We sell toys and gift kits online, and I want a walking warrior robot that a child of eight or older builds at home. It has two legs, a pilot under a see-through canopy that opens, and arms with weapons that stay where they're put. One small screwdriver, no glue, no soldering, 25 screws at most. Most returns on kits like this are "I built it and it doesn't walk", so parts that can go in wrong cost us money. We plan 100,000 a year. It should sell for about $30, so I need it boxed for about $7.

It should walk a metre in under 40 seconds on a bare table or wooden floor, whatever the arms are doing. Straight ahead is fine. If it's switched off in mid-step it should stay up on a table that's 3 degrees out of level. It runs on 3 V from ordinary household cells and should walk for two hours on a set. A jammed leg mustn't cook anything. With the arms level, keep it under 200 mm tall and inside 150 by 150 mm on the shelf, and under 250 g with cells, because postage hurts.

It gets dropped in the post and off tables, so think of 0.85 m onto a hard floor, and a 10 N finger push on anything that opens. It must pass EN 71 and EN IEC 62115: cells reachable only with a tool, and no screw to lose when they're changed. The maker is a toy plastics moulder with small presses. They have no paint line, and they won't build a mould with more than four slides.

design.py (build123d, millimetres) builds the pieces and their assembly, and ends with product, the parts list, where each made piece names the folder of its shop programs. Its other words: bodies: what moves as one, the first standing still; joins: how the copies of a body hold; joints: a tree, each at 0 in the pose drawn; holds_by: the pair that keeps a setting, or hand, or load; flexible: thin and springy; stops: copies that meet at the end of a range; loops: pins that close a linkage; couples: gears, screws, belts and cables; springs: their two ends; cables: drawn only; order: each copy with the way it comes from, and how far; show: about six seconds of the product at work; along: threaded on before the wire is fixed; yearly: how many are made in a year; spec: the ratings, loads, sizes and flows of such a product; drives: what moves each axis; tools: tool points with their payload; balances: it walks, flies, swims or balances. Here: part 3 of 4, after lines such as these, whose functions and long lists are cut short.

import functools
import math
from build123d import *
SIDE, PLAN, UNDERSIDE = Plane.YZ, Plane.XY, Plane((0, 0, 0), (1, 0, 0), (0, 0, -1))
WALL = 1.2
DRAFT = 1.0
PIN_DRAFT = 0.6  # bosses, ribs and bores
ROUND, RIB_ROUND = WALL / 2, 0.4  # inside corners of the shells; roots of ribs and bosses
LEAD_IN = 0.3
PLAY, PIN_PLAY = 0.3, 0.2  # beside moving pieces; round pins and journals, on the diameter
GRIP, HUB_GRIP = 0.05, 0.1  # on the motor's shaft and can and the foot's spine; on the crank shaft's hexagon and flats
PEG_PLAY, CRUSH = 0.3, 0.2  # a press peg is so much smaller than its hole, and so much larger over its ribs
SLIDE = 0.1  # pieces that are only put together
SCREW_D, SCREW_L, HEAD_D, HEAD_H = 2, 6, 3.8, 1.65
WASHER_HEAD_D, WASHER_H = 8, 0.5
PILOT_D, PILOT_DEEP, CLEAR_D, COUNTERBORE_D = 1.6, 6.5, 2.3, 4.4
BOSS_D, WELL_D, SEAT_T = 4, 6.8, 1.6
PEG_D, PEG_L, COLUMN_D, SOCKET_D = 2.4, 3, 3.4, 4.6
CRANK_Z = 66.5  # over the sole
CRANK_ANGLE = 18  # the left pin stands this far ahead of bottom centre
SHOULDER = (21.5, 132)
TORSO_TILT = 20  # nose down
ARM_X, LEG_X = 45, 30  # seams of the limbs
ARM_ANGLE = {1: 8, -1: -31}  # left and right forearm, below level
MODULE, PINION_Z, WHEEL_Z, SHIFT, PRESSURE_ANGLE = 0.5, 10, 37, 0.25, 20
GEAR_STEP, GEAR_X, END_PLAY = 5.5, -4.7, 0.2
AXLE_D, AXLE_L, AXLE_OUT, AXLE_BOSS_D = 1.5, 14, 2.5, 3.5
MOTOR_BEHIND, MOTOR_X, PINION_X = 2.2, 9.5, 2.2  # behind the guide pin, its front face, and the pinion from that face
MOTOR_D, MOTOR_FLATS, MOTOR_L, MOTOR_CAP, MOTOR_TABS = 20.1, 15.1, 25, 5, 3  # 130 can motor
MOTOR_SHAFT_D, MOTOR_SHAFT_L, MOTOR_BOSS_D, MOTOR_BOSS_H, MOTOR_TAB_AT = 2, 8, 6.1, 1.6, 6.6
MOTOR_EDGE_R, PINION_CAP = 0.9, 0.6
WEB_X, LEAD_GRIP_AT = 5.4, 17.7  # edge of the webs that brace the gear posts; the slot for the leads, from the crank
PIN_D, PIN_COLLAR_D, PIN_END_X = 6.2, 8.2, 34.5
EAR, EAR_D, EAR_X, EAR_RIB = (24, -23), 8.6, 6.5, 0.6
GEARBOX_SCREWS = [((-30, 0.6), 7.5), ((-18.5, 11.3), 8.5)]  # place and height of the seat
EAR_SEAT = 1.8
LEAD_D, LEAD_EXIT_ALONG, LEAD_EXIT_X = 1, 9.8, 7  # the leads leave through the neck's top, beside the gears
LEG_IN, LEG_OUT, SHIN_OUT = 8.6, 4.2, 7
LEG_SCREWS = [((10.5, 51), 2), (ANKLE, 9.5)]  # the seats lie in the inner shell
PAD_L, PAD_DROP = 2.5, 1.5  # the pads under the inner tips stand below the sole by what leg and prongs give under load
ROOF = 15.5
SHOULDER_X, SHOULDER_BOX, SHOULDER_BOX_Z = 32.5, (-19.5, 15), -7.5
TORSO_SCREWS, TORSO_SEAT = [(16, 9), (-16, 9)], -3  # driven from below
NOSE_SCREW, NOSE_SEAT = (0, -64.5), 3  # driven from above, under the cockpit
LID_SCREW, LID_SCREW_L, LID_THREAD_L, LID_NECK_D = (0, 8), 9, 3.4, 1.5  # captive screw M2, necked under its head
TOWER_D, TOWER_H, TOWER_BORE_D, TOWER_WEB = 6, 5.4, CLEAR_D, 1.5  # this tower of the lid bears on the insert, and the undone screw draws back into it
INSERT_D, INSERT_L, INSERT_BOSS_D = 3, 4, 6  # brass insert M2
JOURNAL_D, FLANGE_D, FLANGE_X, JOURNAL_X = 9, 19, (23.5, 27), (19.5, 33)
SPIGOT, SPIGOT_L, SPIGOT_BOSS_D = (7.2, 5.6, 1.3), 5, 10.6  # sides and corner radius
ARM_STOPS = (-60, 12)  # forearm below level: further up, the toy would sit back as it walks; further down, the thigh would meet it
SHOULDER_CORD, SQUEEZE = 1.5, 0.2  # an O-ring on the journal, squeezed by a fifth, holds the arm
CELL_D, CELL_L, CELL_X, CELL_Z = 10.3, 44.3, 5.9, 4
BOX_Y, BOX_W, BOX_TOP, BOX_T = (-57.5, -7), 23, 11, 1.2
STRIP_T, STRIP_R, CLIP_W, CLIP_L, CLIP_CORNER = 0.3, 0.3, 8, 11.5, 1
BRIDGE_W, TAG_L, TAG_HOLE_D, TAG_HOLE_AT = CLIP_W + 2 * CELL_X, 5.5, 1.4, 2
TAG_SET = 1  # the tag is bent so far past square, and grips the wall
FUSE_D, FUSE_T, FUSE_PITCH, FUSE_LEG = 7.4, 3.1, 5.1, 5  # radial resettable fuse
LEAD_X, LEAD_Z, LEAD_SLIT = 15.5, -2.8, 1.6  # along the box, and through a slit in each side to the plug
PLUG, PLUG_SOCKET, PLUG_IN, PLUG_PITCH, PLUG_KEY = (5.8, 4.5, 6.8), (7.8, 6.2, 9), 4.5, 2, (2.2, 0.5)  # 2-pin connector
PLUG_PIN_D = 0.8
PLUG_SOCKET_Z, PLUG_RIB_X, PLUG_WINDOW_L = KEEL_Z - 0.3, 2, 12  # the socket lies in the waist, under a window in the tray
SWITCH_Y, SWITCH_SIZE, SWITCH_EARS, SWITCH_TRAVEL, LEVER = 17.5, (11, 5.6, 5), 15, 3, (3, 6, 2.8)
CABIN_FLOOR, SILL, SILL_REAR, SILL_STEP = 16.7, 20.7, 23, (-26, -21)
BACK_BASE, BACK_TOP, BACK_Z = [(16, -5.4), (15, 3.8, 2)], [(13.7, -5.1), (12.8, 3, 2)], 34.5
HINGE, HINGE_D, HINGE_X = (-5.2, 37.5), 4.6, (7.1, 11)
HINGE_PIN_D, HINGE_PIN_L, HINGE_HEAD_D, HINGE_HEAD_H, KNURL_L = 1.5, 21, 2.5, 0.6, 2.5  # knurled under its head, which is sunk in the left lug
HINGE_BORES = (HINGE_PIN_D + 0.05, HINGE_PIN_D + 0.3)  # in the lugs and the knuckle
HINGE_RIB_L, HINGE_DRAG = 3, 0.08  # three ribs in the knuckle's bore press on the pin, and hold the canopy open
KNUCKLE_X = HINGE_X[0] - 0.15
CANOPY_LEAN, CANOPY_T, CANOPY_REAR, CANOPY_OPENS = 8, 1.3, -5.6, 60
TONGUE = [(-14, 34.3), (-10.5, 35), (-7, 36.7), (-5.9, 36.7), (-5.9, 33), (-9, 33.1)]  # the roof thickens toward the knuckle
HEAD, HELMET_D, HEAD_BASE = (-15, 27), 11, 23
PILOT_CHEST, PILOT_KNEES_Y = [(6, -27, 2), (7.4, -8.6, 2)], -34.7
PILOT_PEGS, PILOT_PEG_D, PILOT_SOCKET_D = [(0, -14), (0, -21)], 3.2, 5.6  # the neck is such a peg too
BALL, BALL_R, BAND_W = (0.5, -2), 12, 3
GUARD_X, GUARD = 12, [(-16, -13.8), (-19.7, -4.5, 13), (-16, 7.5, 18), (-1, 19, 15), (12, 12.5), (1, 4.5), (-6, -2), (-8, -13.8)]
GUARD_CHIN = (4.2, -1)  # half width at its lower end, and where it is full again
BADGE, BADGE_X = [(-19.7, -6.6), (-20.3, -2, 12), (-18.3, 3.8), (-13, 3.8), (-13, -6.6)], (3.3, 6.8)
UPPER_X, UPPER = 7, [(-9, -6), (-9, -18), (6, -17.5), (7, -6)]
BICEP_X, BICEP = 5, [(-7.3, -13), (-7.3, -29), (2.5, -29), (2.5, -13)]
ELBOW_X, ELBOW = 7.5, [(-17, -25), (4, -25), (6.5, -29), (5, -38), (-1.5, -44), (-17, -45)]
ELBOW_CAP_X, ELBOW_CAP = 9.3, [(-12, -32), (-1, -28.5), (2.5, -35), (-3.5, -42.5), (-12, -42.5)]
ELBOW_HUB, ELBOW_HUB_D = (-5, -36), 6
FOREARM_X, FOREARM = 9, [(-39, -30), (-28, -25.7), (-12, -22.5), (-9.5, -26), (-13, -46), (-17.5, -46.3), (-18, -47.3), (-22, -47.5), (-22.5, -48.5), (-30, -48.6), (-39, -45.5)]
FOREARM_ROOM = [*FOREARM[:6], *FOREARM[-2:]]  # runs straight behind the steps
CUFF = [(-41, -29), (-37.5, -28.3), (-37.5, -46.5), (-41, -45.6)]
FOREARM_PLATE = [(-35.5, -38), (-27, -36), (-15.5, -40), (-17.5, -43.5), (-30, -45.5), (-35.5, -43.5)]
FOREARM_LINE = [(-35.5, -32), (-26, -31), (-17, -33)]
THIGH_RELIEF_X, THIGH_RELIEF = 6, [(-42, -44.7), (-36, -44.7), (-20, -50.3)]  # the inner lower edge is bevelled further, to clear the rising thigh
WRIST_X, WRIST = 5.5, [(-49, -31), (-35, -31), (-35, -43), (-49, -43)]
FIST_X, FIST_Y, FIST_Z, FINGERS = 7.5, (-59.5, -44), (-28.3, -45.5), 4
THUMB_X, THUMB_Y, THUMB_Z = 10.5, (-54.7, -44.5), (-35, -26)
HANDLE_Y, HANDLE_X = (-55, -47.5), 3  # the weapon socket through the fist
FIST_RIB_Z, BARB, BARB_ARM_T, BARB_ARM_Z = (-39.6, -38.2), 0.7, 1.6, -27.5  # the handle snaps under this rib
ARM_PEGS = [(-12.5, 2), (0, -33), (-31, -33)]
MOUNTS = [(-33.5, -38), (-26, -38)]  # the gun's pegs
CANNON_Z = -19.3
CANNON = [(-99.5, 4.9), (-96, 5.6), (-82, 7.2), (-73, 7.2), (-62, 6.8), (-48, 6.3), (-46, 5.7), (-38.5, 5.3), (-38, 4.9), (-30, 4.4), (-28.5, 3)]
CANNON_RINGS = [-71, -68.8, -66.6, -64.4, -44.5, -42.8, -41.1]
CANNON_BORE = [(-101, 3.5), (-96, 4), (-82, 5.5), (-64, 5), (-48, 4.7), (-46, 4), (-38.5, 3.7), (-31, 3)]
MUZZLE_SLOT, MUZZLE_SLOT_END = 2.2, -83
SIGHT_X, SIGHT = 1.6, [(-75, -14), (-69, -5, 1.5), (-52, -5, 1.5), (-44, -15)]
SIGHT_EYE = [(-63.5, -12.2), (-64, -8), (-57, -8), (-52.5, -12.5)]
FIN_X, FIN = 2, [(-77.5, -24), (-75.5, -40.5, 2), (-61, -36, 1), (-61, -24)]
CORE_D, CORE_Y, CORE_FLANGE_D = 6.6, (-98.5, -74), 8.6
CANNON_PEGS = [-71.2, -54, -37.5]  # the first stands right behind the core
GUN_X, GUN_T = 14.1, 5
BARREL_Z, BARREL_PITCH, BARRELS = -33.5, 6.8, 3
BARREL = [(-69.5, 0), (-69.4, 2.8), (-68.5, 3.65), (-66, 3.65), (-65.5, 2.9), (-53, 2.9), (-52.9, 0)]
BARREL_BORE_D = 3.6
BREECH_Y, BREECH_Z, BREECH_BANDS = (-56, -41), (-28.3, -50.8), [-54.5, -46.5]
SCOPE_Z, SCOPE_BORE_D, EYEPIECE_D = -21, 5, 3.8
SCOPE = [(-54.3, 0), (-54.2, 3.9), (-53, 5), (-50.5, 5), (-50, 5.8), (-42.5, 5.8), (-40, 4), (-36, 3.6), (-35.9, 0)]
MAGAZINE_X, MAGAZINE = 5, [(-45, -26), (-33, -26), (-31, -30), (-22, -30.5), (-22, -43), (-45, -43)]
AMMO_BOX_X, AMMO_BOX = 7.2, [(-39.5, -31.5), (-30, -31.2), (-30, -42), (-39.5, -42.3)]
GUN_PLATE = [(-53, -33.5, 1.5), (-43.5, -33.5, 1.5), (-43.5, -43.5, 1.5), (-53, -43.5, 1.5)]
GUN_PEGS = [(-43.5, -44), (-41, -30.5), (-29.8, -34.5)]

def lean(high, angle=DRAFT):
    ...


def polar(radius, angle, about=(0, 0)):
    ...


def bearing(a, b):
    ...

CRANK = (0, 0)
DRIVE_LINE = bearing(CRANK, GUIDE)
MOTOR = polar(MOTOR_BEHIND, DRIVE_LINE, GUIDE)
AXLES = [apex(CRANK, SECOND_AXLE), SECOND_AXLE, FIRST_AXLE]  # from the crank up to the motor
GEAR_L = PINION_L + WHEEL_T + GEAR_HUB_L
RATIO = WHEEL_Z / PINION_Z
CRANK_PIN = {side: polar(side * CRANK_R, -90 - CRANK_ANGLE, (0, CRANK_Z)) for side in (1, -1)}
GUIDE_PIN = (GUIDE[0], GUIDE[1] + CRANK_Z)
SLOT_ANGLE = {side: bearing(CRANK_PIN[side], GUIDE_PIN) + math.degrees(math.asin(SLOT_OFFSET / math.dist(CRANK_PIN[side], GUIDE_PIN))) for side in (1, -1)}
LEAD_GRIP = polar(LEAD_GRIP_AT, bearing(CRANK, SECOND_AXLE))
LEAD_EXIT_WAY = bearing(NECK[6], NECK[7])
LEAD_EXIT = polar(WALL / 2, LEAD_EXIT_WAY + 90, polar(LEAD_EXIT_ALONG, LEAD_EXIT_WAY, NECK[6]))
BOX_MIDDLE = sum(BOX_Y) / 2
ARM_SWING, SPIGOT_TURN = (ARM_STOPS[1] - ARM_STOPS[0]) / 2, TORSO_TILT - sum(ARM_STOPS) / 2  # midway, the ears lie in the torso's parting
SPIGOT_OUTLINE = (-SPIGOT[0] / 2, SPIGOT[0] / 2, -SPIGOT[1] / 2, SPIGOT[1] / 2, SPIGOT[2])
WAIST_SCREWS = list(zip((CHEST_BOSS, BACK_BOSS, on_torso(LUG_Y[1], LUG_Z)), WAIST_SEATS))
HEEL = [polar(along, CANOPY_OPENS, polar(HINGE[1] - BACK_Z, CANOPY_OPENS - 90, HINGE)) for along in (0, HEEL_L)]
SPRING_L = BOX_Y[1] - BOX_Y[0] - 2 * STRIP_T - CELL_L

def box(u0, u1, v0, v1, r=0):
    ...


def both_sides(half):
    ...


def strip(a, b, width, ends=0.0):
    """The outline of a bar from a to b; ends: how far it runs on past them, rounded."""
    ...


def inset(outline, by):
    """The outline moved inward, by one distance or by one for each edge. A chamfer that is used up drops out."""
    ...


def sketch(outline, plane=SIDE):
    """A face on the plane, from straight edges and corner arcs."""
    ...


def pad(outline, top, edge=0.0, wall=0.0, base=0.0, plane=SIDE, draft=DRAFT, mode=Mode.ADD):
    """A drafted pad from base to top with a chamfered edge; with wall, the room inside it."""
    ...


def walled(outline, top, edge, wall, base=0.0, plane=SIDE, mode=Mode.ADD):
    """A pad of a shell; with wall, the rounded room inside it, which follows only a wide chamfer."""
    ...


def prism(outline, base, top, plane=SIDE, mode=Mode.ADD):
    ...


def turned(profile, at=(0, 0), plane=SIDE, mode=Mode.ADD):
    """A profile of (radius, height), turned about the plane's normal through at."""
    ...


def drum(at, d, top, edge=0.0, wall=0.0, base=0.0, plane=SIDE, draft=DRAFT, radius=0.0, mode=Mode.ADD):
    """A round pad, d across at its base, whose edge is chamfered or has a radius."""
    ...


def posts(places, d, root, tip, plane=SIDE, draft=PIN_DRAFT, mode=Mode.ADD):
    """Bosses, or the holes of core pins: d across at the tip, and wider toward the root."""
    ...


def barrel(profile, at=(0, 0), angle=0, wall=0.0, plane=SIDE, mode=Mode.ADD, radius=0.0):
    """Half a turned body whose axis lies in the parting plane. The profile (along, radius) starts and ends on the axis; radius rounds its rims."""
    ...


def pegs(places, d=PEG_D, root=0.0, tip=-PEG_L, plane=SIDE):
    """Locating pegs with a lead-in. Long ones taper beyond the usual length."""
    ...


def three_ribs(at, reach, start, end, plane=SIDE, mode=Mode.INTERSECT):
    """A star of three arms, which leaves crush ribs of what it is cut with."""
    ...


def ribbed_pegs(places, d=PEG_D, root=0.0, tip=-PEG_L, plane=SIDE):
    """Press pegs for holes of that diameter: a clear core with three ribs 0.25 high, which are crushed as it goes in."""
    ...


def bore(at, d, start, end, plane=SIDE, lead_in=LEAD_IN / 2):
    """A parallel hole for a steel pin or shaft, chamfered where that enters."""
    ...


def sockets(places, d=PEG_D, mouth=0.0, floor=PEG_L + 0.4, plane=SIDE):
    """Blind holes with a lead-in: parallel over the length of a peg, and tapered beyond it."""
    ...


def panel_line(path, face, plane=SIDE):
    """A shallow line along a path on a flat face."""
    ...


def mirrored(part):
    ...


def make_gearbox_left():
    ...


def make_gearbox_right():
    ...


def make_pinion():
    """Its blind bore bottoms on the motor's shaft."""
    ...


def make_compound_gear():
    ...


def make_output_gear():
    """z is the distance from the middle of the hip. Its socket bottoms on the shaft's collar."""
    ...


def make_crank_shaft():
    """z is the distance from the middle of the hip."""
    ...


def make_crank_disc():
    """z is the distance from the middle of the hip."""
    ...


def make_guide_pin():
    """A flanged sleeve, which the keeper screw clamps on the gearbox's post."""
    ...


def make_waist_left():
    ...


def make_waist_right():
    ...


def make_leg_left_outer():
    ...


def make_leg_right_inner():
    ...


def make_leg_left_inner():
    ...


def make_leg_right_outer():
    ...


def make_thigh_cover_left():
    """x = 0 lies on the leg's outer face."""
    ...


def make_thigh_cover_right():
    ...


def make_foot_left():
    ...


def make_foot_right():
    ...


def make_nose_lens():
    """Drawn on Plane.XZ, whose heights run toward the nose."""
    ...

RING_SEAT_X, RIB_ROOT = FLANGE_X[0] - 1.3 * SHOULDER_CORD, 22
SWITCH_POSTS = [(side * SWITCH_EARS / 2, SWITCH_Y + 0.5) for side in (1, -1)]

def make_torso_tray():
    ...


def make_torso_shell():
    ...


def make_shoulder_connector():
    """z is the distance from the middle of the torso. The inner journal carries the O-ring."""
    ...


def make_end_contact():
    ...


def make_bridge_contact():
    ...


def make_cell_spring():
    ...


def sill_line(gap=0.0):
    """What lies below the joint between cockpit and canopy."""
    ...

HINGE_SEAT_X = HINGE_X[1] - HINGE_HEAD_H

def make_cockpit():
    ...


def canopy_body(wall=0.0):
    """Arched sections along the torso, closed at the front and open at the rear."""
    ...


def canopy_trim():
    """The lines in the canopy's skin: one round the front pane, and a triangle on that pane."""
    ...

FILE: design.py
def make_canopy():
    (y, z), r = HINGE, HINGE_D / 2 - 0.1
    with BuildPart() as knuckle:
        under = [(y - r - 0.1, BACK_Z - 0.1), (CANOPY_REAR - 0.3, BACK_Z - 0.1), (CANOPY_REAR - 0.25, z - r), (y + 1.2, z - r)]
        prism([*under, *HEEL, (HEEL[1][0] - 0.4, HEEL[1][1] + 0.8), (y + 1, z + r, 2), (y - r, z + r, r - 0.1)], -KNUCKLE_X, KNUCKLE_X)
        prism(TONGUE, -KNUCKLE_X, KNUCKLE_X)
    with BuildPart() as ribs:
        half, clear, crest = HINGE_RIB_L / 2, HINGE_BORES[1] / 2 + 0.1, (HINGE_PIN_D - HINGE_DRAG) / 2
        turned([(clear, -half - 1), (crest, -half), (crest, half), (clear, half + 1)], HINGE)
        three_ribs(HINGE, HINGE_D, -KNUCKLE_X, KNUCKLE_X)
    with BuildPart() as canopy:
        add(canopy_body())
        add(canopy_trim(), mode=Mode.SUBTRACT)
        add(canopy_body(CANOPY_T), mode=Mode.SUBTRACT)
        prism(sill_line(0.05), -SHOULDER_X, SHOULDER_X, mode=Mode.SUBTRACT)
        for side in (1, -1):  # clears the hinge pillars
            prism(box(side * KNUCKLE_X, side * (HINGE_X[1] + 0.3), y - r - 1.2, 5, 1), BACK_Z - 4, z + 1, PLAN, Mode.SUBTRACT)
        add(knuckle.part)
        for side in (1, -1):
            bore(HINGE, HINGE_BORES[1], side * KNUCKLE_X, 0)
        add(ribs.part)
    return canopy.part


@functools.cache
def pilot_body(wall=0.0):
    floor = CABIN_FLOOR
    with BuildPart() as body:
        pad(both_sides(PILOT_CHEST), HEAD_BASE, 1.8, wall, floor, PLAN)
        for side in (1, -1):
            pad(box(side * 1, side * 6.6, PILOT_KNEES_Y, -22, 1.5), floor + 4, 1.2, wall, floor, PLAN)  # legs
    return body.part


def make_pilot():
    floor = CABIN_FLOOR
    with BuildPart() as room:
        add(pilot_body(1.2))
        posts(PILOT_PEGS, PILOT_SOCKET_D, HEAD_BASE, floor - 1, PLAN, mode=Mode.SUBTRACT)
    with BuildPart() as pilot:
        add(pilot_body())
        for side in (1, -1):
            pad(box(side * 5.6, side * 8.6, -27, -10, 1.2), HEAD_BASE - 1.2, 0.8, base=floor, plane=PLAN)  # arms
        add(room.part, mode=Mode.SUBTRACT)
        sockets(PILOT_PEGS, PILOT_PEG_D, floor, HEAD_BASE - 1.4, PLAN)
        ribbed_pegs([(0, HEAD[0])], PILOT_PEG_D, HEAD_BASE, HEAD_BASE + PEG_L, PLAN)  # neck
    return pilot.part


def helmet(wall=0.0, mode=Mode.ADD):
    r, high = HELMET_D / 2 - wall, HEAD[1] - HEAD_BASE
    turned([(0, 0), (r + 0.1, 0), (r, high + r, r - 0.4), (0, high + r)], plane=PLAN, mode=mode)


def make_pilot_helmet():
    high = HEAD[1] - HEAD_BASE
    with BuildPart() as head:
        helmet()
        with BuildPart():  # visor
            drum((0, 0), HELMET_D + 1.2, high + 1, 0.6, plane=PLAN)
            pad(box(-4, 4, -8, -2), high + 3, plane=PLAN, mode=Mode.INTERSECT)
        helmet(1.2, Mode.SUBTRACT)
        posts([(0, 0)], PILOT_SOCKET_D, high + HELMET_D / 2 - 1.2, 0, PLAN)
        sockets([(0, 0)], PILOT_PEG_D, 0, high + HELMET_D / 2 - 1.5, PLAN)
    return head.part


# Arms: two shells from shoulder to fist, and the weapons. x = 0 is the seam.


def chin_cut(low, high, wall=0.0):
    """Narrows what is drawn so far, from a half width of high[0] at z = high[1] to low[0] at z = low[1]."""
    prism(inset([low, high, (high[0] + 5, high[1] + 1), (high[0] + 5, low[1] - 3), (low[0], low[1] - 3)], -wall), -30, 30, Plane.XZ, Mode.SUBTRACT)


def fist_outline():
    step, knuckles = (FIST_Z[1] - FIST_Z[0]) / FINGERS, []
    for k in range(1, FINGERS):
        z = FIST_Z[0] + k * step
        knuckles += [(FIST_Y[0], z + 0.5), (FIST_Y[0] + 0.45, z), (FIST_Y[0], z - 0.5)]
    return [(FIST_Y[1], FIST_Z[0]), (FIST_Y[0], FIST_Z[0]), *knuckles, (FIST_Y[0], FIST_Z[1] + 1.2), (FIST_Y[0] + 2, FIST_Z[1]), (FIST_Y[1], FIST_Z[1])]


@functools.cache
def arm_body(outer, wall=0.0):
    with BuildPart() as body:
        walled(GUARD, GUARD_X, 1.8, wall)
        chin_cut((GUARD_CHIN[0], GUARD[0][1]), (GUARD_X, GUARD_CHIN[1]), wall)
        with Locations(Location((0, *BALL), (0, 0, -90))):
            Sphere(BALL_R - 0.1 - wall, arc_size3=180, align=None)
        if not outer:
            drum((0, 0), 15, GUARD_X, 0.5, wall, radius=ROUND * bool(wall))  # takes the connector
        walled(UPPER, UPPER_X, 1, wall)
        walled(BICEP, BICEP_X, 0.8, wall)
        walled(ELBOW, ELBOW_X, 1, wall)
        walled(ELBOW_CAP, ELBOW_CAP_X, 1, wall, base=2)
        walled(FOREARM_ROOM if wall else FOREARM, FOREARM_X, 2.4, wall)
        walled(WRIST, WRIST_X, 1, wall)
        if wall:
            walled(box(FIST_Y[0] + 0.4, FIST_Y[1], FIST_Z[1], FIST_Z[0]), FIST_X - 0.2, 2.6, wall)
        else:
            fist = fist_outline()
            back = [(y + lean(FIST_X) + 2.4 if y < FIST_Y[0] + 3 else y - 1.2, min(max(z, FIST_Z[1] + 0.5), FIST_Z[0] - 0.5)) for y, z in fist]
            loft([sketch(fist), sketch(inset(fist, lean(FIST_X - 3)), SIDE.offset(FIST_X - 3)), sketch(back, SIDE.offset(FIST_X))], ruled=True)
        if not outer:
            pad(box(*THUMB_Y, THUMB_Z[0], FIST_Z[0] - 0.1 if wall else THUMB_Z[1], 2), THUMB_X, 1.4, wall)
    return body.part


def handle_socket(mode=Mode.SUBTRACT):
    """The weapon's socket, through the fist from top to bottom."""
    pad(box(*HANDLE_Y, FIST_Z[1] - 2, FIST_Z[0] + 4), HANDLE_X, mode=mode)


def thigh_relief(wall=0.0):
    x, run = THIGH_RELIEF_X, FOREARM_X - 3
    loft([sketch(inset([(x - run, z - run), (x + run, z - run), (x + run, z + run)], -wall), Plane.XZ.offset(-y)) for y, z in THIGH_RELIEF], ruled=True, mode=Mode.SUBTRACT)


def arm_shell(outer):
    far = GUARD_X + 2
    with BuildPart() as room:
        add(arm_body(outer, WALL))
        if not outer:
            thigh_relief(WALL)
        posts(ARM_PEGS, SOCKET_D if outer else COLUMN_D, far, -1, mode=Mode.SUBTRACT)
        pad(box(FIST_Y[0] - 1, FIST_Y[1] + 1, *FIST_RIB_Z), -1, base=far, draft=PIN_DRAFT, mode=Mode.SUBTRACT)  # guides the handle
        if outer:
            posts(MOUNTS, SOCKET_D + 0.4, far, FOREARM_X - PEG_L - 1.8, mode=Mode.SUBTRACT)
        else:
            posts([(0, 0)], SPIGOT_BOSS_D, far, GUARD_X - SPIGOT_L - SEAT_T, mode=Mode.SUBTRACT)
    with BuildPart() as shell:
        add(arm_body(outer))
        with BuildPart():  # the plate on the guard's front
            pad(BADGE, BADGE_X[1], 0.5)
            chin_cut((BADGE_X[0], BADGE[0][1]), (BADGE_X[1] + 0.1, BADGE[2][1]))
        with BuildPart():  # the band round the shoulder ball
            barrel([(-BAND_W / 2 - 0.5, 0), (-BAND_W / 2 - 0.3, BALL_R - 0.4), (-BAND_W / 2 + 0.2, BALL_R + 0.4), (BAND_W / 2 - 0.2, BALL_R + 0.4), (BAND_W / 2 + 0.3, BALL_R - 0.4), (BAND_W / 2 + 0.5, 0)], BALL, 90)
            if not outer:
                split(bisect_by=SIDE.offset(GUARD_X - 0.05), keep=Keep.BOTTOM)
        pad(CUFF, FOREARM_X - 0.6, 1.3)
        drum(ELBOW_HUB, ELBOW_HUB_D, ELBOW_CAP_X + 1.2, 0.4, base=ELBOW_CAP_X - 0.5)
        drum(ELBOW_HUB, ELBOW_HUB_D - 2.4, ELBOW_CAP_X + 0.4, 0.3, base=ELBOW_CAP_X + 1.3, mode=Mode.SUBTRACT)
        pad(box(-4.2, -0.6, -26, -16), BICEP_X + 1, 0.6, base=BICEP_X - 1)  # piston
        if not outer:
            pad(FOREARM_PLATE, FOREARM_X + 0.9, 0.8, base=FOREARM_X - 1.2)
            panel_line(FOREARM_LINE, FOREARM_X)
            thigh_relief()
        add(room.part, mode=Mode.SUBTRACT)
        handle_socket()
        for k in range(1, FINGERS):
            z = FIST_Z[0] + k * (FIST_Z[1] - FIST_Z[0]) / FINGERS
            if outer or z < THUMB_Z[0]:
                panel_line([(FIST_Y[0] + 2, z), (FIST_Y[0] + 9.5, z)], FIST_X)
        if outer:
            sockets(ARM_PEGS, floor=ELBOW_X - WALL)
            sockets(MOUNTS, PEG_D + 0.4, FOREARM_X, FOREARM_X - PEG_L - 0.5)
        else:
            ribbed_pegs(ARM_PEGS)
            seat = GUARD_X - SPIGOT_L
            turned_side = SIDE.rotated((SPIGOT_TURN, 0, 0))
            pad(inset(box(*SPIGOT_OUTLINE), -SLIDE / 2), seat, base=GUARD_X + 0.01, plane=turned_side, draft=PIN_DRAFT, mode=Mode.SUBTRACT)
            posts([(0, 0)], CLEAR_D, seat - SEAT_T - 0.1, seat + 0.1, mode=Mode.SUBTRACT)
    return shell.part


@functools.cache
def make_arm_left_outer():
    return arm_shell(True)


@functools.cache
def make_arm_right_inner():
    return arm_shell(False)


def make_arm_left_inner():
    return mirrored(make_arm_right_inner())


def make_arm_right_outer():
    return mirrored(make_arm_left_outer())


def on_axis(profile):
    """Closes a barrel's profile with drafted ends."""
    (first, r0), (last, r1) = profile[0], profile[-1]
    return [(first - lean(r0, 2 * DRAFT), 0), *profile, (last + lean(r1, 2 * DRAFT), 0)]

def cannon_bore(mode=Mode.SUBTRACT):
    """With the slots above and below the muzzle, which lie on the seam."""
    barrel(on_axis(CANNON_BORE), (0, CANNON_Z), mode=mode)
    pad(box(CANNON[0][0] - 3, MUZZLE_SLOT_END, CANNON_Z - 9, CANNON_Z + 9), MUZZLE_SLOT / 2, 0.4, mode=mode)


def handle_outline(barbed):
    """The outer half of the cannon's handle is solid. The inner one is forked, and its barbs are ramped both ways, so that it pulls out."""
    (front, rear), end, catch = (HANDLE_Y[0] + SLIDE / 2, HANDLE_Y[1] - SLIDE / 2), FIST_Z[1] + 2.5, FIST_RIB_Z[0] + 0.1
    if not barbed:
        return [(front, CANNON_Z), (front, end + 1), (front + LEAD_IN, end), (rear - LEAD_IN, end), (rear, end + 1), (rear, CANNON_Z)]
    side = lambda y, way: [(y, CANNON_Z), (y, catch), (y - way * BARB, catch - lean(BARB, 35)), (y + way * LEAD_IN, end)]
    fork = [(front + BARB_ARM_T, end), (front + BARB_ARM_T, BARB_ARM_Z, 1), (rear - BARB_ARM_T, BARB_ARM_Z, 1), (rear - BARB_ARM_T, end)]
    return [*side(front, 1), *fork, *reversed(side(rear, -1))]


def radius_at(profile, y):
    return next(a[1] + (b[1] - a[1]) * (y - a[0]) / (b[0] - a[0]) for a, b in zip(profile, profile[1:]) if a[0] <= y < b[0])


def cannon_half(side):
    rings = [(y + v, radius_at(CANNON, y) - deep) for y in CANNON_RINGS for v, deep in ((-0.55, 0), (-0.2, 0.5), (0.2, 0.5), (0.55, 0))]
    with BuildPart() as half:
        barrel(on_axis(sorted(CANNON + rings)), (0, CANNON_Z))
        pad(SIGHT, SIGHT_X, 0.5)
        pad(SIGHT_EYE, -0.1, base=SIGHT_X + 0.1, mode=Mode.SUBTRACT)
        pad(FIN, FIN_X, 0.6)
        pad(box(FIN[-1][0] - 1, HANDLE_Y[0] + 0.5, BARB_ARM_Z, CANNON_Z), FIN_X - 0.6, 0.4)  # web from the fin to the handle
        pad(handle_outline(side > 0), HANDLE_X - SLIDE)
        pad(box(HANDLE_Y[1] - 1, THUMB_Y[1] - 1, THUMB_Z[1], CANNON_Z), HANDLE_X - 0.6, 0.4)  # rests on the thumb
        for z in (-28.5, -30.7):
            panel_line([(-73, z), (-63, z)], FIN_X)
        cannon_bore()
        pad(strip((CANNON[0][0] - 2, CANNON_Z), (MUZZLE_SLOT_END - 1, CANNON_Z), MUZZLE_SLOT + 0.2, MUZZLE_SLOT / 2), 0, base=9, mode=Mode.SUBTRACT)
        for y in (CORE_Y[1] - 2.2, CORE_Y[1] + 0.8):  # ribs on both sides of the core's flange
            barrel([(y - 0.7, 0), (y - 0.6, 6), (y + 0.6, 6), (y + 0.7, 0)], (0, CANNON_Z))
        barrel([(CORE_Y[1] - 4, 0), (CORE_Y[1] - 4, CORE_D / 2 + 0.05), (CORE_Y[1] + 3, CORE_D / 2 + 0.05), (CORE_Y[1] + 3, 0)], (0, CANNON_Z), mode=Mode.SUBTRACT)
        for y in CANNON_PEGS:
            places, inside = [(y, CANNON_Z)], radius_at(CANNON_BORE, y)
            posts(places, SOCKET_D if side > 0 else COLUMN_D, inside + 0.3, 0)
            if side > 0:
                sockets(places, floor=inside - 0.2)
            else:
                ribbed_pegs(places)
    return half.part


def make_cannon_inner():
    return cannon_half(1)


def make_cannon_outer():
    return mirrored(cannon_half(-1))


def make_cannon_core():
    """z runs from the flange's back to the nose."""
    long, r = CORE_Y[1] - CORE_Y[0], CORE_D / 2
    with BuildPart() as core:
        turned([(0, 0), (CORE_FLANGE_D / 2, 0), (CORE_FLANGE_D / 2, 1.3), (r, 1.3), (r - 0.35, long, 2.4), (0, long)], plane=PLAN)
        turned([(0, 0), (r - 1.2, 0), (r - 1.5, long - 1.3, 1.2), (0, long - 1.3)], plane=PLAN, mode=Mode.SUBTRACT)
    return core.part


BARREL_AXES = [(0, BARREL_Z - k * BARREL_PITCH) for k in range(BARRELS)]
GUN_BORES = [*((at, BARREL[0][0], BARREL_BORE_D) for at in BARREL_AXES), ((0, SCOPE_Z), SCOPE[0][0], SCOPE_BORE_D)]  # axis, muzzle, bore


def breech(wall=0.0, grow=0.0, ends=BREECH_Y):
    """The rounded block that the barrels stand on."""
    r = GUN_T + grow - wall
    with BuildPart() as block:
        prism(box(-r, r, BREECH_Z[1] + GUN_T - r, BREECH_Z[0] - GUN_T + r, r - 0.1), -ends[0] + 1, -ends[1] - 1, Plane.XZ)
        pad(box(*ends, BREECH_Z[1] - 3, BREECH_Z[0] + 3), GUN_T + 2, wall=wall, draft=2, mode=Mode.INTERSECT)
    return block.part


@functools.cache
def gun_body(wall=0.0):
    with BuildPart() as body:
        add(breech(wall))
        barrel(SCOPE, (0, SCOPE_Z), wall=wall)
        pad(MAGAZINE, MAGAZINE_X - 0.2, 0.8, wall)
        pad(box(-51, -41, BREECH_Z[0] - 5, SCOPE_Z), 3, wall=wall)  # carries the upper tube
    return body.part


def gun_bores(mode=Mode.SUBTRACT):
    for at, front, d in GUN_BORES:
        barrel(on_axis([(front - 2, d / 2), (-51, d / 2)]), at, mode=mode)
    barrel(on_axis([(SCOPE[-1][0] + way * 2, EYEPIECE_D / 2) for way in (-1, 1)]), (0, SCOPE_Z), mode=mode)


def gun_half(outer):
    with BuildPart() as room:
        add(gun_body(WALL))
        posts(GUN_PEGS, SOCKET_D if outer else COLUMN_D, GUN_T + 1, -1, mode=Mode.SUBTRACT)
    with BuildPart() as half:
        add(gun_body())
        for at in BARREL_AXES:
            barrel(BARREL, at)
        for y in BREECH_BANDS:
            add(breech(grow=0.45, ends=(y - 0.9, y + 0.9)))
        if outer:
            pad(GUN_PLATE, GUN_T + 1.3, 0.6, base=GUN_T - 1)
            pad(AMMO_BOX, AMMO_BOX_X, 0.8, base=MAGAZINE_X - 1.2)
        add(room.part, mode=Mode.SUBTRACT)
        gun_bores()
        if outer:
            (y0, z0), (y1, z1) = AMMO_BOX[0], AMMO_BOX[2]
            panel_line([(y0 + 2, z0 - 2), (y1 - 2, z1 + 2)], AMMO_BOX_X)
            panel_line([(y0 + 2, z1 + 2), (y1 - 2, z0 - 2)], AMMO_BOX_X)
            posts([(-46, -36), (-46, -41), (-50, -38.5)], 1.2, GUN_T + 2, GUN_T + 0.8, mode=Mode.SUBTRACT)
            sockets(GUN_PEGS, floor=GUN_T - WALL - 0.3)
        else:
            ribbed_pegs(GUN_PEGS)
            posts(MOUNTS, SOCKET_D, MAGAZINE_X - 0.5, GUN_X - FOREARM_X)
            ribbed_pegs(MOUNTS, PEG_D + 0.4, GUN_X - FOREARM_X, GUN_X - FOREARM_X + PEG_L)
    return half.part


def make_gun_outer():
    return gun_half(True)


def make_gun_inner():
    return mirrored(gun_half(False))


def make_gun_core():
    """A comb whose four rods show in the muzzles; the upper one shows in the eyepiece too."""
    with BuildPart() as core:
        for (_, z), front, d in GUN_BORES:
            r = min(d, 4.5) / 2 - 0.1
            turned([(0, -front - 2.2), (r, -front - 2.4), (r, 48.5), (0, 48.3)], (0, z), Plane.XZ)
        rear, r = -SCOPE[-1][0] + WALL + PLAY, EYEPIECE_D / 2
        turned([(0, 49), (r, 49), (r, rear + 0.2), (0, rear)], (0, SCOPE_Z), Plane.XZ)
        for way in (1, -1):
            pad(box(-49.4, -46.5, BARREL_AXES[-1][1] - 2, SCOPE_Z + 2.5), way * 1.1)
    return core.part


# Bought parts


def make_motor():
    """130 can motor. Its front face lies on z = 0, and its flats face y."""
    with BuildPart() as motor:
        for less, top, length in ((0, 0, MOTOR_L - MOTOR_CAP), (1, MOTOR_CAP - MOTOR_L, MOTOR_CAP)):
            with BuildSketch(PLAN.offset(top)):
                Circle((MOTOR_D - less) / 2)
                Rectangle(2 * MOTOR_D, MOTOR_FLATS - less, mode=Mode.INTERSECT)
            extrude(amount=-length)
        fillet(motor.faces().sort_by(Axis.Z)[-1].edges(), MOTOR_EDGE_R)
        Cylinder(MOTOR_BOSS_D / 2, MOTOR_BOSS_H, align=(Align.CENTER, Align.CENTER, Align.MIN))
        Cylinder(MOTOR_SHAFT_D / 2 + 0.02, 2 * MOTOR_BOSS_H + 2, mode=Mode.SUBTRACT)
        with Locations((0, 0, -MOTOR_L)):
            Cylinder(MOTOR_BOSS_D / 2, MOTOR_TABS / 2, align=(Align.CENTER, Align.CENTER, Align.MAX))
            with Locations((-MOTOR_TAB_AT, 0), (MOTOR_TAB_AT, 0)):
                Box(0.4, 2, MOTOR_TABS, align=(Align.CENTER, Align.CENTER, Align.MAX))
    return motor.part


def make_motor_shaft():
    r = MOTOR_SHAFT_D / 2
    with BuildPart() as shaft:
        turned([(0, -MOTOR_BOSS_H - 0.9), (r, -MOTOR_BOSS_H - 0.9), (r, MOTOR_SHAFT_L - 0.2), (r - 0.2, MOTOR_SHAFT_L), (0, MOTOR_SHAFT_L)], plane=PLAN)
    return shaft.part


def make_capacitor():
    """A ceramic disc behind the motor, in the motor's coordinates, with a leg to each terminal."""
    z, leg = -MOTOR_L - 2.3, MOTOR_TAB_AT - 0.2
    with BuildPart() as capacitor:
        turned([(0, z - 0.7), (2, z - 0.7, 0.6), (2, z + 0.7, 0.6), (0, z + 0.7)], plane=PLAN)
        turned([(0, -leg), (0.25, -leg), (0.25, leg), (0, leg)], (0, z))
    return capacitor.part


def dowel(d, length):
    with BuildPart() as pin:
        Cylinder(d / 2, length, align=(Align.CENTER, Align.CENTER, Align.MIN))
        chamfer(pin.edges().filter_by(GeomType.CIRCLE), d / 10)
    return pin.part


def make_gear_pin():
    return dowel(AXLE_D, AXLE_L)


def make_hinge_pin():
    """The underside of its head lies on z = 0."""
    crest, root, r, head = (HINGE_BORES[0] + CRUSH) / 2, HINGE_PIN_D / 2 - 0.05, HINGE_PIN_D / 2, HINGE_HEAD_D / 2
    with BuildPart() as pin:
        turned([(0, -HINGE_PIN_L), (r - LEAD_IN, -HINGE_PIN_L), (r, 2 * LEAD_IN - HINGE_PIN_L), (r, 0), (head, 0), (head, HINGE_HEAD_H, 0.4), (0, HINGE_HEAD_H)], plane=PLAN)
        prism([polar(root if k % 2 else crest, 15 * k) for k in range(24)], -KNURL_L - LEAD_IN, -LEAD_IN, PLAN)  # straight knurl
    return pin.part


def make_shoulder_ring():
    with BuildPart() as ring:
        Torus((JOURNAL_D + SHOULDER_CORD) / 2, SHOULDER_CORD / 2)
    return ring.part


PLUG_PINS = [(side * PLUG_PITCH / 2, 0) for side in (1, -1)]


def plug_body(top, base, gap=0.0, mode=Mode.ADD):
    """The plug's housing, with the key on one of its broad sides."""
    (wide, deep, _), (key, high) = PLUG, PLUG_KEY
    prism(inset(both_sides([(wide / 2, -deep / 2), (wide / 2, deep / 2 - high), (key / 2, deep / 2 - high), (key / 2, deep / 2)]), -gap), base, top, PLAN, mode)


def make_socket():
    """Its mouth lies on z = 0. The motor's leads are crimped to its two pins."""
    wide, deep, high = PLUG_SOCKET
    with BuildPart() as socket:
        Box(wide, deep, high, align=(Align.CENTER, Align.CENTER, Align.MAX))
        plug_body(0, -PLUG_IN, SLIDE / 2, Mode.SUBTRACT)
        pegs(PLUG_PINS, PLUG_PIN_D, -PLUG_IN, PEG_L - PLUG_IN, PLAN)
    return socket.part


def make_plug():
    """In the socket's coordinates. Its contacts grip the socket's pins."""
    with BuildPart() as plug:
        plug_body(PLUG[2] - PLUG_IN, -PLUG_IN)
        sockets(PLUG_PINS, PLUG_PIN_D - GRIP, -PLUG_IN, PEG_L + 0.4 - PLUG_IN, PLAN)
    return plug.part


def make_fuse():
    """A disc on two legs, which run along y. The upper one starts at the origin; the lower one is cut shorter."""
    middle = (FUSE_LEG + FUSE_D / 2, -FUSE_PITCH / 2)
    with BuildPart() as fuse:
        turned([(0, -FUSE_T / 2), (FUSE_D / 2, -FUSE_T / 2, 1), (FUSE_D / 2, FUSE_T / 2, 1), (0, FUSE_T / 2)], middle)
        for z, start in ((0, 0), (-FUSE_PITCH, FUSE_LEG / 2)):
            turned([(0, -start), (0.25, -start), (0.25, -middle[0]), (0, -middle[0])], (0, z), Plane.XZ)
    return fuse.part


def cross_recess():
    with BuildSketch(PLAN.offset(HEAD_H)) as cross:
        Rectangle(2.1, 0.5)
        Rectangle(0.5, 2.1)
    extrude(cross.sketch, -0.9, mode=Mode.SUBTRACT)


PAN_HEAD = [(HEAD_D / 2, 0.95), (HEAD_D / 2 - 0.6, HEAD_H), (0, HEAD_H)]


def tapping_screw(washer=0.0):
    r, head = SCREW_D / 2, HEAD_D / 2
    rim = [(WASHER_HEAD_D / 2, 0), (WASHER_HEAD_D / 2, washer), (head, washer)] if washer else [(head, 0)]
    with BuildPart() as screw:
        turned([(0, -SCREW_L), (0.2, -SCREW_L), (r, 1.6 - SCREW_L), (r, 0), *rim, *PAN_HEAD], plane=PLAN)
        cross_recess()
    return screw.part


def make_lid_screw():
    r, neck, end = SCREW_D / 2, LID_NECK_D / 2, LID_THREAD_L - LID_SCREW_L
    with BuildPart() as screw:
        turned([(0, -LID_SCREW_L), (neck, -LID_SCREW_L), (r, LEAD_IN - LID_SCREW_L), (r, end), (neck, end), (neck, 0), (HEAD_D / 2, 0), *PAN_HEAD], plane=PLAN)
        cross_recess()
    return screw.part


def make_lid_insert():
    with BuildPart() as insert:
        Cylinder(INSERT_D / 2, INSERT_L, align=(Align.CENTER, Align.CENTER, Align.MAX))
        Hole(SCREW_D / 2)
    return insert.part


def make_screw():
    return tapping_screw()


def make_keeper_screw():
    return tapping_screw(WASHER_H)


def make_cell():
    r, can = CELL_D / 2, CELL_L - 1.2
    with BuildPart() as cell:
        turned([(0, 0), (r - 0.4, 0), (r, 0.5), (r, can - 0.5), (r - 0.4, can), (1.85, can), (1.85, CELL_L), (0, CELL_L)], plane=PLAN)
    return cell.part


def make_switch_body():
    """Slide switch with two flat ears. The lever points to +y and the tags to -y."""
    long, deep, high = SWITCH_SIZE
    with BuildPart() as body:
        Box(long, deep, high)
        prism(box(-SWITCH_EARS / 2 - 2, SWITCH_EARS / 2 + 2, -1.5, 2.5, 1), -STRIP_T, STRIP_T, PLAN)
        with Locations(*[(x, y - SWITCH_Y) for x, y in SWITCH_POSTS]):
            Hole(1.05)
        with Locations((0, deep / 2)):
            Box(LEVER[0] + SWITCH_TRAVEL, 2, LEVER[2] + 0.1, mode=Mode.SUBTRACT)
        with Locations(*[(k * SWITCH_TRAVEL, -deep / 2 - 1.5) for k in (-1, 0, 1)]):
            Box(1.4, 3, 0.4)
    return body.part


def make_switch_lever():
    with BuildPart() as lever:
        with Locations((-SWITCH_TRAVEL / 2, SWITCH_SIZE[1] / 2 - 0.95 + LEVER[1] / 2)):
            Box(*LEVER)
    return lever.part


# Places of the links. Side 1 is the robot's left (+x).


def along_x(x, at=(0, 0), angle=0.0, way=1):
    """Puts a piece's z axis along x (or -x), and its x axis at that angle in the side view."""
    return Plane((x, *at), (0, *polar(1, angle)), (way, 0, 0)).location


def meshing(driven_at, driven_angle, at):
    """How a pinion at that place must be turned to mesh with the wheel that it drives."""
    line = bearing(driven_at, at)
    return line + 180 + (180 - WHEEL_Z * (driven_angle - line)) / PINION_Z


def spot(place, *at):
    return [round(v, 3) for v in (place * Pos(*at)).position]


def way_of(place, *direction):
    return [round(v, 5) for v in (place * Pos(*direction)).position - place.position]


sole_at = Pos(0, 0, PAD_DROP)
hip_at = sole_at * Pos(0, 0, CRANK_Z)
torso_at = sole_at * Pos(0, *SHOULDER) * Rot(TORSO_TILT, 0, 0)
arm_at = {side: sole_at * Pos(side * ARM_X, *SHOULDER) * Rot(ARM_ANGLE[side], 0, 0) for side in (1, -1)}
leg_at = {side: sole_at * Pos(side * LEG_X, *CRANK_PIN[side]) * Rot(SLOT_ANGLE[side] - SLOT_ANGLE[1], 0, 0) * Pos(0, -CRANK_PIN[1][0], -CRANK_PIN[1][1]) for side in (1, -1)}
gun_at = arm_at[1] * Pos(GUN_X, 0, 0)
crank_turn = -90 - CRANK_ANGLE
gear_turns = [crank_turn]
for wheel, pinion_axis in zip([CRANK, *AXLES], [*AXLES, MOTOR]):
    gear_turns.append(meshing(wheel, gear_turns[-1], pinion_axis))
gear_places = [hip_at * along_x(GEAR_X + k * GEAR_STEP, at, gear_turns[k + 1]) for k, at in enumerate(AXLES)]
motor_at = hip_at * along_x(MOTOR_X, MOTOR, DRIVE_LINE + 90)
switch_at = torso_at * Pos(0, SWITCH_Y, 0)
socket_at = torso_at * Pos(0, BOX_MIDDLE, PLUG_SOCKET_Z)
front_contact_at = torso_at * Location((0, BOX_Y[0], BOX_TOP), (0, 0, 180))
rear_contact_at = {side: torso_at * Pos(side * CELL_X, BOX_Y[1], BOX_TOP) for side in (1, -1)}
TAG_Z = BOX_TOP + TAG_HOLE_AT - TAG_L
TAG_Y, FUSE_Z = BOX_Y[1] + BOX_T + STRIP_T - lean(BOX_TOP - TAG_Z, TAG_SET), TAG_Z + TAG_HOLE_D
fuse_at = torso_at * Pos(-CELL_X, TAG_Y + lean(TAG_HOLE_D, TAG_SET), FUSE_Z)
# The left cell has its minus end and spring at the rear, the right one at the front.
spring_at = {side: torso_at * Location((side * CELL_X, BOX_Y[side > 0] - side * STRIP_T, CELL_Z), (side * 90, 0, 0)) for side in (1, -1)}
gearbox_screws = [hip_at * along_x(seat, at) for at, seat in [*GEARBOX_SCREWS, (EAR, EAR_SEAT)]]
waist_screws = [hip_at * along_x(seat, at) for at, seat in WAIST_SCREWS]
torso_screws = [torso_at * Pos(*NOSE_SCREW, NOSE_SEAT), *[torso_at * Location((*at, TORSO_SEAT), (180, 0, 0)) for at in TORSO_SCREWS]]
leg_screws = [leg_at[side] * along_x(-side * seat, at, way=-side) for side in (1, -1) for at, seat in LEG_SCREWS]
arm_screws = [arm_at[side] * along_x(-side * (GUARD_X - SPIGOT_L - SEAT_T), way=side) for side in (1, -1)]
keeper_screws = [sole_at * along_x(side * PIN_END_X, at, way=side) for side in (1, -1) for at in (CRANK_PIN[side], GUIDE_PIN)]


# Leads, in the coordinates of the torso and of the hip


def lead(finish, in_torso, in_hip=()):
    points = [Vector(spot(place, *at)) for place, path in ((torso_at, in_torso), (hip_at, in_hip)) for at in path]
    steps = [(b - a) / (b - a).length ** 2 for a, b in zip(points, points[1:])]  # a short step sets the way more than a long one
    ways = [(a + b).normalized() for a, b in zip(steps[:1] + steps, steps + steps[-1:])]
    return {"d": LEAD_D, "finish": finish, "through": [["hip", list(at), [round(v, 3) for v in way]] for at, way in zip(points, ways)]}


def to_plug(side):
    """Along the cell box, through the slit in its side, under the cell and down into the plug."""
    y, pin, top, r = BOX_MIDDLE, PLUG_PITCH / 2, PLUG_SOCKET_Z - PLUG_IN + PLUG[2], 3 * LEAD_D
    turn_in = [(*polar(r, -angle, (LEAD_X - r, y + r)), LEAD_Z) for angle in (0, 30, 60, 90)]
    turn_down = [(x, y, z) for x, z in (polar(r, angle, (pin + r, LEAD_Z - r)) for angle in (90, 120, 150, 180))]
    path = [(LEAD_X, BOX_Y[1] - 4, 0), (LEAD_X, y + 12, LEAD_Z), (LEAD_X, y + r + 1.5, LEAD_Z), *turn_in, (BOX_W / 2 - 0.5, y, LEAD_Z), (pin + r + 1.5, y, LEAD_Z), *turn_down, (pin, y, top)]
    return [(side * x, *rest) for x, *rest in path]


def from_socket(side):
    return [(side * PLUG_PITCH / 2, BOX_MIDDLE, PLUG_SOCKET_Z - PLUG_SOCKET[2] - down) for down in (0, 1.5)]


def to_motor(side):
    """Through the gearbox's notch and the slot that grips it, and behind the gears to a motor tab."""
    back, tab = MOTOR_X - MOTOR_L - MOTOR_TABS / 2, polar(-side * MOTOR_TAB_AT, DRIVE_LINE + 90, MOTOR)
    gap = polar(-side * 0.55 * LEAD_D, LEAD_EXIT_WAY, LEAD_EXIT)
    x, inside, r = LEAD_D / 2 - LEAD_EXIT_X, polar(-1, LEAD_EXIT_WAY - 90, gap), (3.6 - side * 0.55) * LEAD_D
    through = [(x, *polar(way, LEAD_EXIT_WAY - 90, gap)) for way in (3, 1.5, 0.3)]
    bend = [(x, *polar(r, LEAD_EXIT_WAY + angle, polar(-r, LEAD_EXIT_WAY, inside))) for angle in (0, 25, 50, 75)]
    grip = [(-WEB_X - 1.25 + side * 0.55, *polar(way, bearing(CRANK, LEAD_GRIP) + 90, LEAD_GRIP)) for way in (3, 1, -1, -2.5)]
    turn = (back, 21.5, 0) if side < 0 else (back, 20.5, -4.5)
    return [(side / 2 - 3.7, 1.5 + side / 2, 30.5), *through, *bend, *grip, (side * 0.55 - 8, 15.8, 8.6), (-12.5, 16.5, 5 - side), (back + 0.8, 18.3, 1 - side), turn, (back, *tab)]


SWITCH_TAG_Y = SWITCH_Y - SWITCH_SIZE[1] / 2 - 2.5


def copies(name, first, last):
    return [f"{name}-{k}" for k in range(first, last + 1)]


def moulded(folder, finish, material="ABS"):
    return {"folder": folder, "material": material, "finish": finish}


def put(names, way, travel=40):
    return {"put": names.split(", "), "from": way, "travel": travel}


if __name__ == "__main__":
    gear, gear_pin, screw, keeper_screw = make_compound_gear(), make_gear_pin(), make_screw(), make_keeper_screw()
    disc, guide_pin, connector = make_crank_disc(), make_guide_pin(), make_shoulder_connector()
    end_contact, cell_spring, cell = make_end_contact(), make_cell_spring(), make_cell()
    shoulder_ring = make_shoulder_ring()
    assembly = Compound(children=[
        hip_at * make_gearbox_right(),  # Gearbox right-1
        hip_at * make_gearbox_left(),  # Gearbox left-1
        motor_at * make_motor(),  # Motor-1
        motor_at * make_motor_shaft(),  # Motor shaft-1
        motor_at * make_capacitor(),  # Capacitor-1
        hip_at * along_x(MOTOR_X + PINION_X, MOTOR, gear_turns[-1]) * make_pinion(),  # Pinion-1
        *[place * gear for place in gear_places],  # Compound gear
        *[place * Pos(0, 0, GEAR_L + AXLE_OUT - AXLE_L) * gear_pin for place in gear_places],  # Gear pin
        hip_at * along_x(0, CRANK, crank_turn) * make_output_gear(),  # Output gear-1
        hip_at * along_x(0, CRANK, crank_turn) * make_crank_shaft(),  # Crank shaft-1
        hip_at * along_x(0, CRANK, crank_turn) * disc,  # Crank disc-1
        hip_at * along_x(0, CRANK, crank_turn + 180, -1) * disc,  # Crank disc-2
        *[sole_at * along_x(0, GUIDE_PIN, way=side) * guide_pin for side in (1, -1)],  # Guide pin
        hip_at * make_waist_right(),  # Waist right-1
        hip_at * make_waist_left(),  # Waist left-1
        leg_at[1] * make_leg_left_outer(),  # Left leg outer-1
        leg_at[1] * make_leg_left_inner(),  # Left leg inner-1
        leg_at[1] * make_foot_left(),  # Left foot-1
        leg_at[1] * Pos(LEG_OUT, 0, 0) * make_thigh_cover_left(),  # Left thigh cover-1
        leg_at[-1] * make_leg_right_outer(),  # Right leg outer-1
        leg_at[-1] * make_leg_right_inner(),  # Right leg inner-1
        leg_at[-1] * make_foot_right(),  # Right foot-1
        leg_at[-1] * Pos(-LEG_OUT, 0, 0) * make_thigh_cover_right(),  # Right thigh cover-1
        torso_at * make_torso_tray(),  # Torso tray-1
        torso_at * make_torso_shell(),  # Torso shell-1
        torso_at * make_nose_lens(),  # Nose lens-1
        front_contact_at * make_bridge_contact(),  # Bridge contact-1
        *[rear_contact_at[side] * end_contact for side in (1, -1)],  # End contact
        *[spring_at[side] * cell_spring for side in (1, -1)],  # Cell spring
        *[spring_at[side] * Pos(0, 0, SPRING_L) * cell for side in (1, -1)],  # Cell
        fuse_at * make_fuse(),  # Fuse-1
        socket_at * make_socket(),  # Socket-1
        socket_at * make_plug(),  # Plug-1
        switch_at * make_switch_body(),  # Switch-1
        switch_at * make_switch_lever(),  # Switch lever-1
        torso_at * make_cockpit(),  # Cockpit-1
        torso_at * make_pilot(),  # Pilot-1
        torso_at * Pos(0, HEAD[0], HEAD_BASE) * make_pilot_helmet(),  # Pilot helmet-1
        torso_at * make_canopy(),  # Canopy-1
        torso_at * along_x(HINGE_SEAT_X, HINGE) * make_hinge_pin(),  # Hinge pin-1
        *[sole_at * along_x(0, SHOULDER, ARM_ANGLE[side] + SPIGOT_TURN, side) * connector for side in (1, -1)],  # Shoulder connector
        *[torso_at * along_x(side * (RING_SEAT_X + FLANGE_X[0]) / 2) * shoulder_ring for side in (1, -1)],  # Shoulder ring
        arm_at[1] * make_arm_left_inner(),  # Left arm inner-1
        arm_at[1] * make_arm_left_outer(),  # Left arm outer-1
        arm_at[-1] * make_arm_right_inner(),  # Right arm inner-1
        arm_at[-1] * make_arm_right_outer(),  # Right arm outer-1
        arm_at[-1] * make_cannon_inner(),  # Cannon inner-1
        arm_at[-1] * make_cannon_outer(),  # Cannon outer-1
        arm_at[-1] * Location((0, CORE_Y[1], CANNON_Z), (90, 0, 0)) * make_cannon_core(),  # Cannon core-1
        gun_at * make_gun_inner(),  # Gun inner-1
        gun_at * make_gun_outer(),  # Gun outer-1
        gun_at * make_gun_core(),  # Gun core-1
        *[place * screw for place in gearbox_screws + waist_screws + torso_screws + leg_screws + arm_screws],  # Screw
        torso_at * Pos(*LID_SCREW, ROOF) * make_lid_insert(),  # Lid insert-1
        torso_at * Pos(*LID_SCREW, ROOF + TOWER_H) * make_lid_screw(),  # Lid screw-1
        *[place * keeper_screw for place in keeper_screws],  # Keeper screw
    ])


WHITE, GREY, RED, NATURAL = "#f4f3f2 plastic", "#98a1a8 plastic", "#d01c18 plastic", "#ece9dc plastic"
LEFT, RIGHT = [1, 0, 0], [-1, 0, 0]
UP, DOWN = way_of(torso_at, 0, 0, 1), way_of(torso_at, 0, 0, -1)
MOTOR_NAME, SWITCH_NAME = "small brushed DC motor 130, 3 V 0.31 A, 8300 rpm", "slide switch SPDT 50 V 0.5 A with ears"
MOTOR_RPM, MOTOR_NM, MOTOR_STALL_NM, STAGE_EFFICIENCY = 7600, 0.00055, 0.0014, 0.9  # walking; best efficiency; stalled, behind cells and fuse
GAIN = (RATIO * STAGE_EFFICIENCY) ** 4
SHOULDER_RANGE = {side: [stop - ARM_ANGLE[side] for stop in ARM_STOPS] for side in (1, -1)}

product = {
    "name": "Walking mech warrior kit",
    "yearly": 100000,
    "balances": True,
    "pieces": {
        "Gearbox right": moulded("gearbox_right", GREY),
        "Gearbox left": moulded("gearbox_left", GREY),
        "Waist right": moulded("waist_right", GREY),
        "Waist left": moulded("waist_left", GREY),
        "Pinion": moulded("pinion", NATURAL, "acetal (POM)"),
        "Compound gear": moulded("compound_gear", NATURAL, "acetal (POM)"),
        "Output gear": moulded("output_gear", NATURAL, "acetal (POM)"),
        "Crank shaft": {"folder": "crank_shaft", "material": "cold-heading steel C10C", "finish": "nickel"},
        "Crank disc": moulded("crank_disc", RED, "acetal (POM)"),
        "Guide pin": moulded("guide_pin", RED, "acetal (POM)"),
        "Left leg outer": moulded("leg_left_outer", WHITE),
        "Left leg inner": moulded("leg_left_inner", WHITE),
        "Right leg outer": moulded("leg_right_outer", WHITE),
        "Right leg inner": moulded("leg_right_inner", WHITE),
        "Left foot": moulded("foot_left", GREY),
        "Right foot": moulded("foot_right", GREY),
        "Left thigh cover": moulded("thigh_cover_left", GREY),
        "Right thigh cover": moulded("thigh_cover_right", GREY),
        "Torso tray": moulded("torso_tray", WHITE),
        "Torso shell": moulded("torso_shell", WHITE),
        "Nose lens": moulded("nose_lens", "clear #e01808 plastic", "PC"),
        "Cockpit": moulded("cockpit", GREY),
        "Pilot": moulded("pilot", WHITE),
        "Pilot helmet": moulded("pilot_helmet", GREY),
        "Canopy": moulded("canopy", "clear #f04000 plastic", "PC"),
        "Shoulder connector": moulded("shoulder_connector", RED, "acetal (POM)"),
        "Left arm inner": moulded("arm_left_inner", WHITE),
        "Left arm outer": moulded("arm_left_outer", WHITE),
        "Right arm inner": moulded("arm_right_inner", WHITE),
        "Right arm outer": moulded("arm_right_outer", WHITE),
        "Cannon inner": moulded("cannon_inner", GREY),
        "Cannon outer": moulded("cannon_outer", GREY),
        "Cannon core": moulded("cannon_core", RED),
        "Gun inner": moulded("gun_inner", GREY),
        "Gun outer": moulded("gun_outer", GREY),
        "Gun core": moulded("gun_core", RED),
        "Bridge contact": {"folder": "bridge_contact", "material": "brass C260", "finish": "nickel", "flexible": True},
        "End contact": {"folder": "end_contact", "material": "brass C260", "finish": "nickel", "flexible": True},
        "Cell spring": {"folder": "cell_spring", "material": "spring steel", "finish": "nickel"},
        "Motor": {"bought": MOTOR_NAME, "finish": "zinc steel", "material": "steel", "grams": 16.6},
        "Motor shaft": {"bought": MOTOR_NAME, "finish": "steel", "material": "steel", "grams": 0.27},
        "Capacitor": {"bought": "ceramic disc capacitor 100 nF 50 V", "finish": "#c07a30 plastic", "material": "ceramic", "grams": 0.1},
        "Switch": {"bought": SWITCH_NAME, "finish": "#6b4424 plastic", "material": "phenolic laminate", "grams": 0.7},
        "Switch lever": {"bought": SWITCH_NAME, "finish": "black plastic", "material": "acetal (POM)", "grams": 0.07},
        "Fuse": {"bought": "resettable PTC fuse, radial, 0.3 A hold, 0.6 A trip", "finish": "#d8b030 plastic", "material": "polymer", "grams": 0.3},
        "Shoulder ring": {"bought": "ORING 9x1.5"},
        "Socket": {"bought": "2-pin wire-to-wire socket, keyed, 2 mm pitch, 2 A", "finish": NATURAL, "material": "PA6", "grams": 0.4},
        "Plug": {"bought": "2-pin wire-to-wire plug, keyed, 2 mm pitch, 2 A", "finish": NATURAL, "material": "PA6", "grams": 0.2},
        "Cell": {"bought": "CELL AAA"},
        "Gear pin": {"bought": "ISO2338 1.5x14"},
        "Hinge pin": {"bought": "headed pin 1.5 x 21, knurled under the head", "finish": "nickel", "material": "steel", "grams": 0.3},
        "Screw": {"bought": "TAPPING 2x6"},
        "Lid insert": {"bought": "INSERT M2x4"},
        "Lid screw": {
            "bought": "captive pan-head screw M2 x 9, necked", "finish": "nickel", "material": "steel", "grams": 0.28,
            "threads": [{"male": True, "d": SCREW_D, "pitch": 0.4, "from": [0, 0, LID_THREAD_L - LID_SCREW_L], "to": [0, 0, -LID_SCREW_L]}],
        },
        "Keeper screw": {
            "bought": "washer-head tapping screw 2 x 6, head 8", "finish": "nickel", "material": "steel", "grams": 0.35,
            "threads": [{"male": True, "d": SCREW_D, "pitch": -0.8, "from": [0, 0, 0], "to": [0, 0, -SCREW_L]}],
        },
    },
    "bodies": {
        "hip": ["Gearbox right-1", "Gearbox left-1"],
        "crank": ["Output gear-1", "Crank shaft-1", "Crank disc-1", "Crank disc-2", "Keeper screw-1", "Keeper screw-3"],
        **{f"gear {k}": [f"Compound gear-{k}"] for k in (1, 2, 3)},
        "rotor": ["Motor shaft-1", "Pinion-1"],
        "left leg": ["Left leg outer-1", "Left leg inner-1", "Left foot-1", "Left thigh cover-1", "Screw-10", "Screw-11"],
        "right leg": ["Right leg outer-1", "Right leg inner-1", "Right foot-1", "Right thigh cover-1", "Screw-12", "Screw-13"],
        "left arm": ["Shoulder connector-1", "Left arm inner-1", "Left arm outer-1", "Screw-14", "Gun inner-1", "Gun outer-1", "Gun core-1"],
        "right arm": ["Shoulder connector-2", "Right arm inner-1", "Right arm outer-1", "Screw-15", "Cannon inner-1", "Cannon outer-1", "Cannon core-1"],
        "canopy": ["Canopy-1"],
        "switch lever": ["Switch lever-1"],
    },

    "joins": [  # pegs that are pressed grip by their crush ribs
        ["Pinion-1", "Motor shaft-1", "press"],
        ["Capacitor-1", "Motor-1", "solder"],
        *[[hub, "Crank shaft-1", "press"] for hub in ("Output gear-1", "Crank disc-1", "Crank disc-2")],
        *[[f"{side} thigh cover-1", f"{side} leg outer-1", "press"] for side in ("Left", "Right")],
        *[[f"{shell} outer-1", f"{shell} inner-1", "press"] for shell in ("Left arm", "Right arm", "Cannon", "Gun")],
        ["Gun inner-1", "Left arm outer-1", "press"],
        ["Cannon inner-1", "Right arm inner-1", "snap"],
        *[[clip, "Torso tray-1", "clamp"] for clip in ("Bridge contact-1", "End contact-1", "End contact-2")],
        ["Cell spring-1", "End contact-1", "solder"],
        ["Cell spring-2", "Bridge contact-1", "solder"],
        ["Fuse-1", "End contact-2", "solder"],
        ["Plug-1", "Socket-1", "press"],
        ["Lid insert-1", "Torso shell-1", "press"],
        ["Pilot-1", "Cockpit-1", "press"],
        ["Pilot helmet-1", "Pilot-1", "press"],
        ["Hinge pin-1", "Cockpit-1", "press"],
    ],
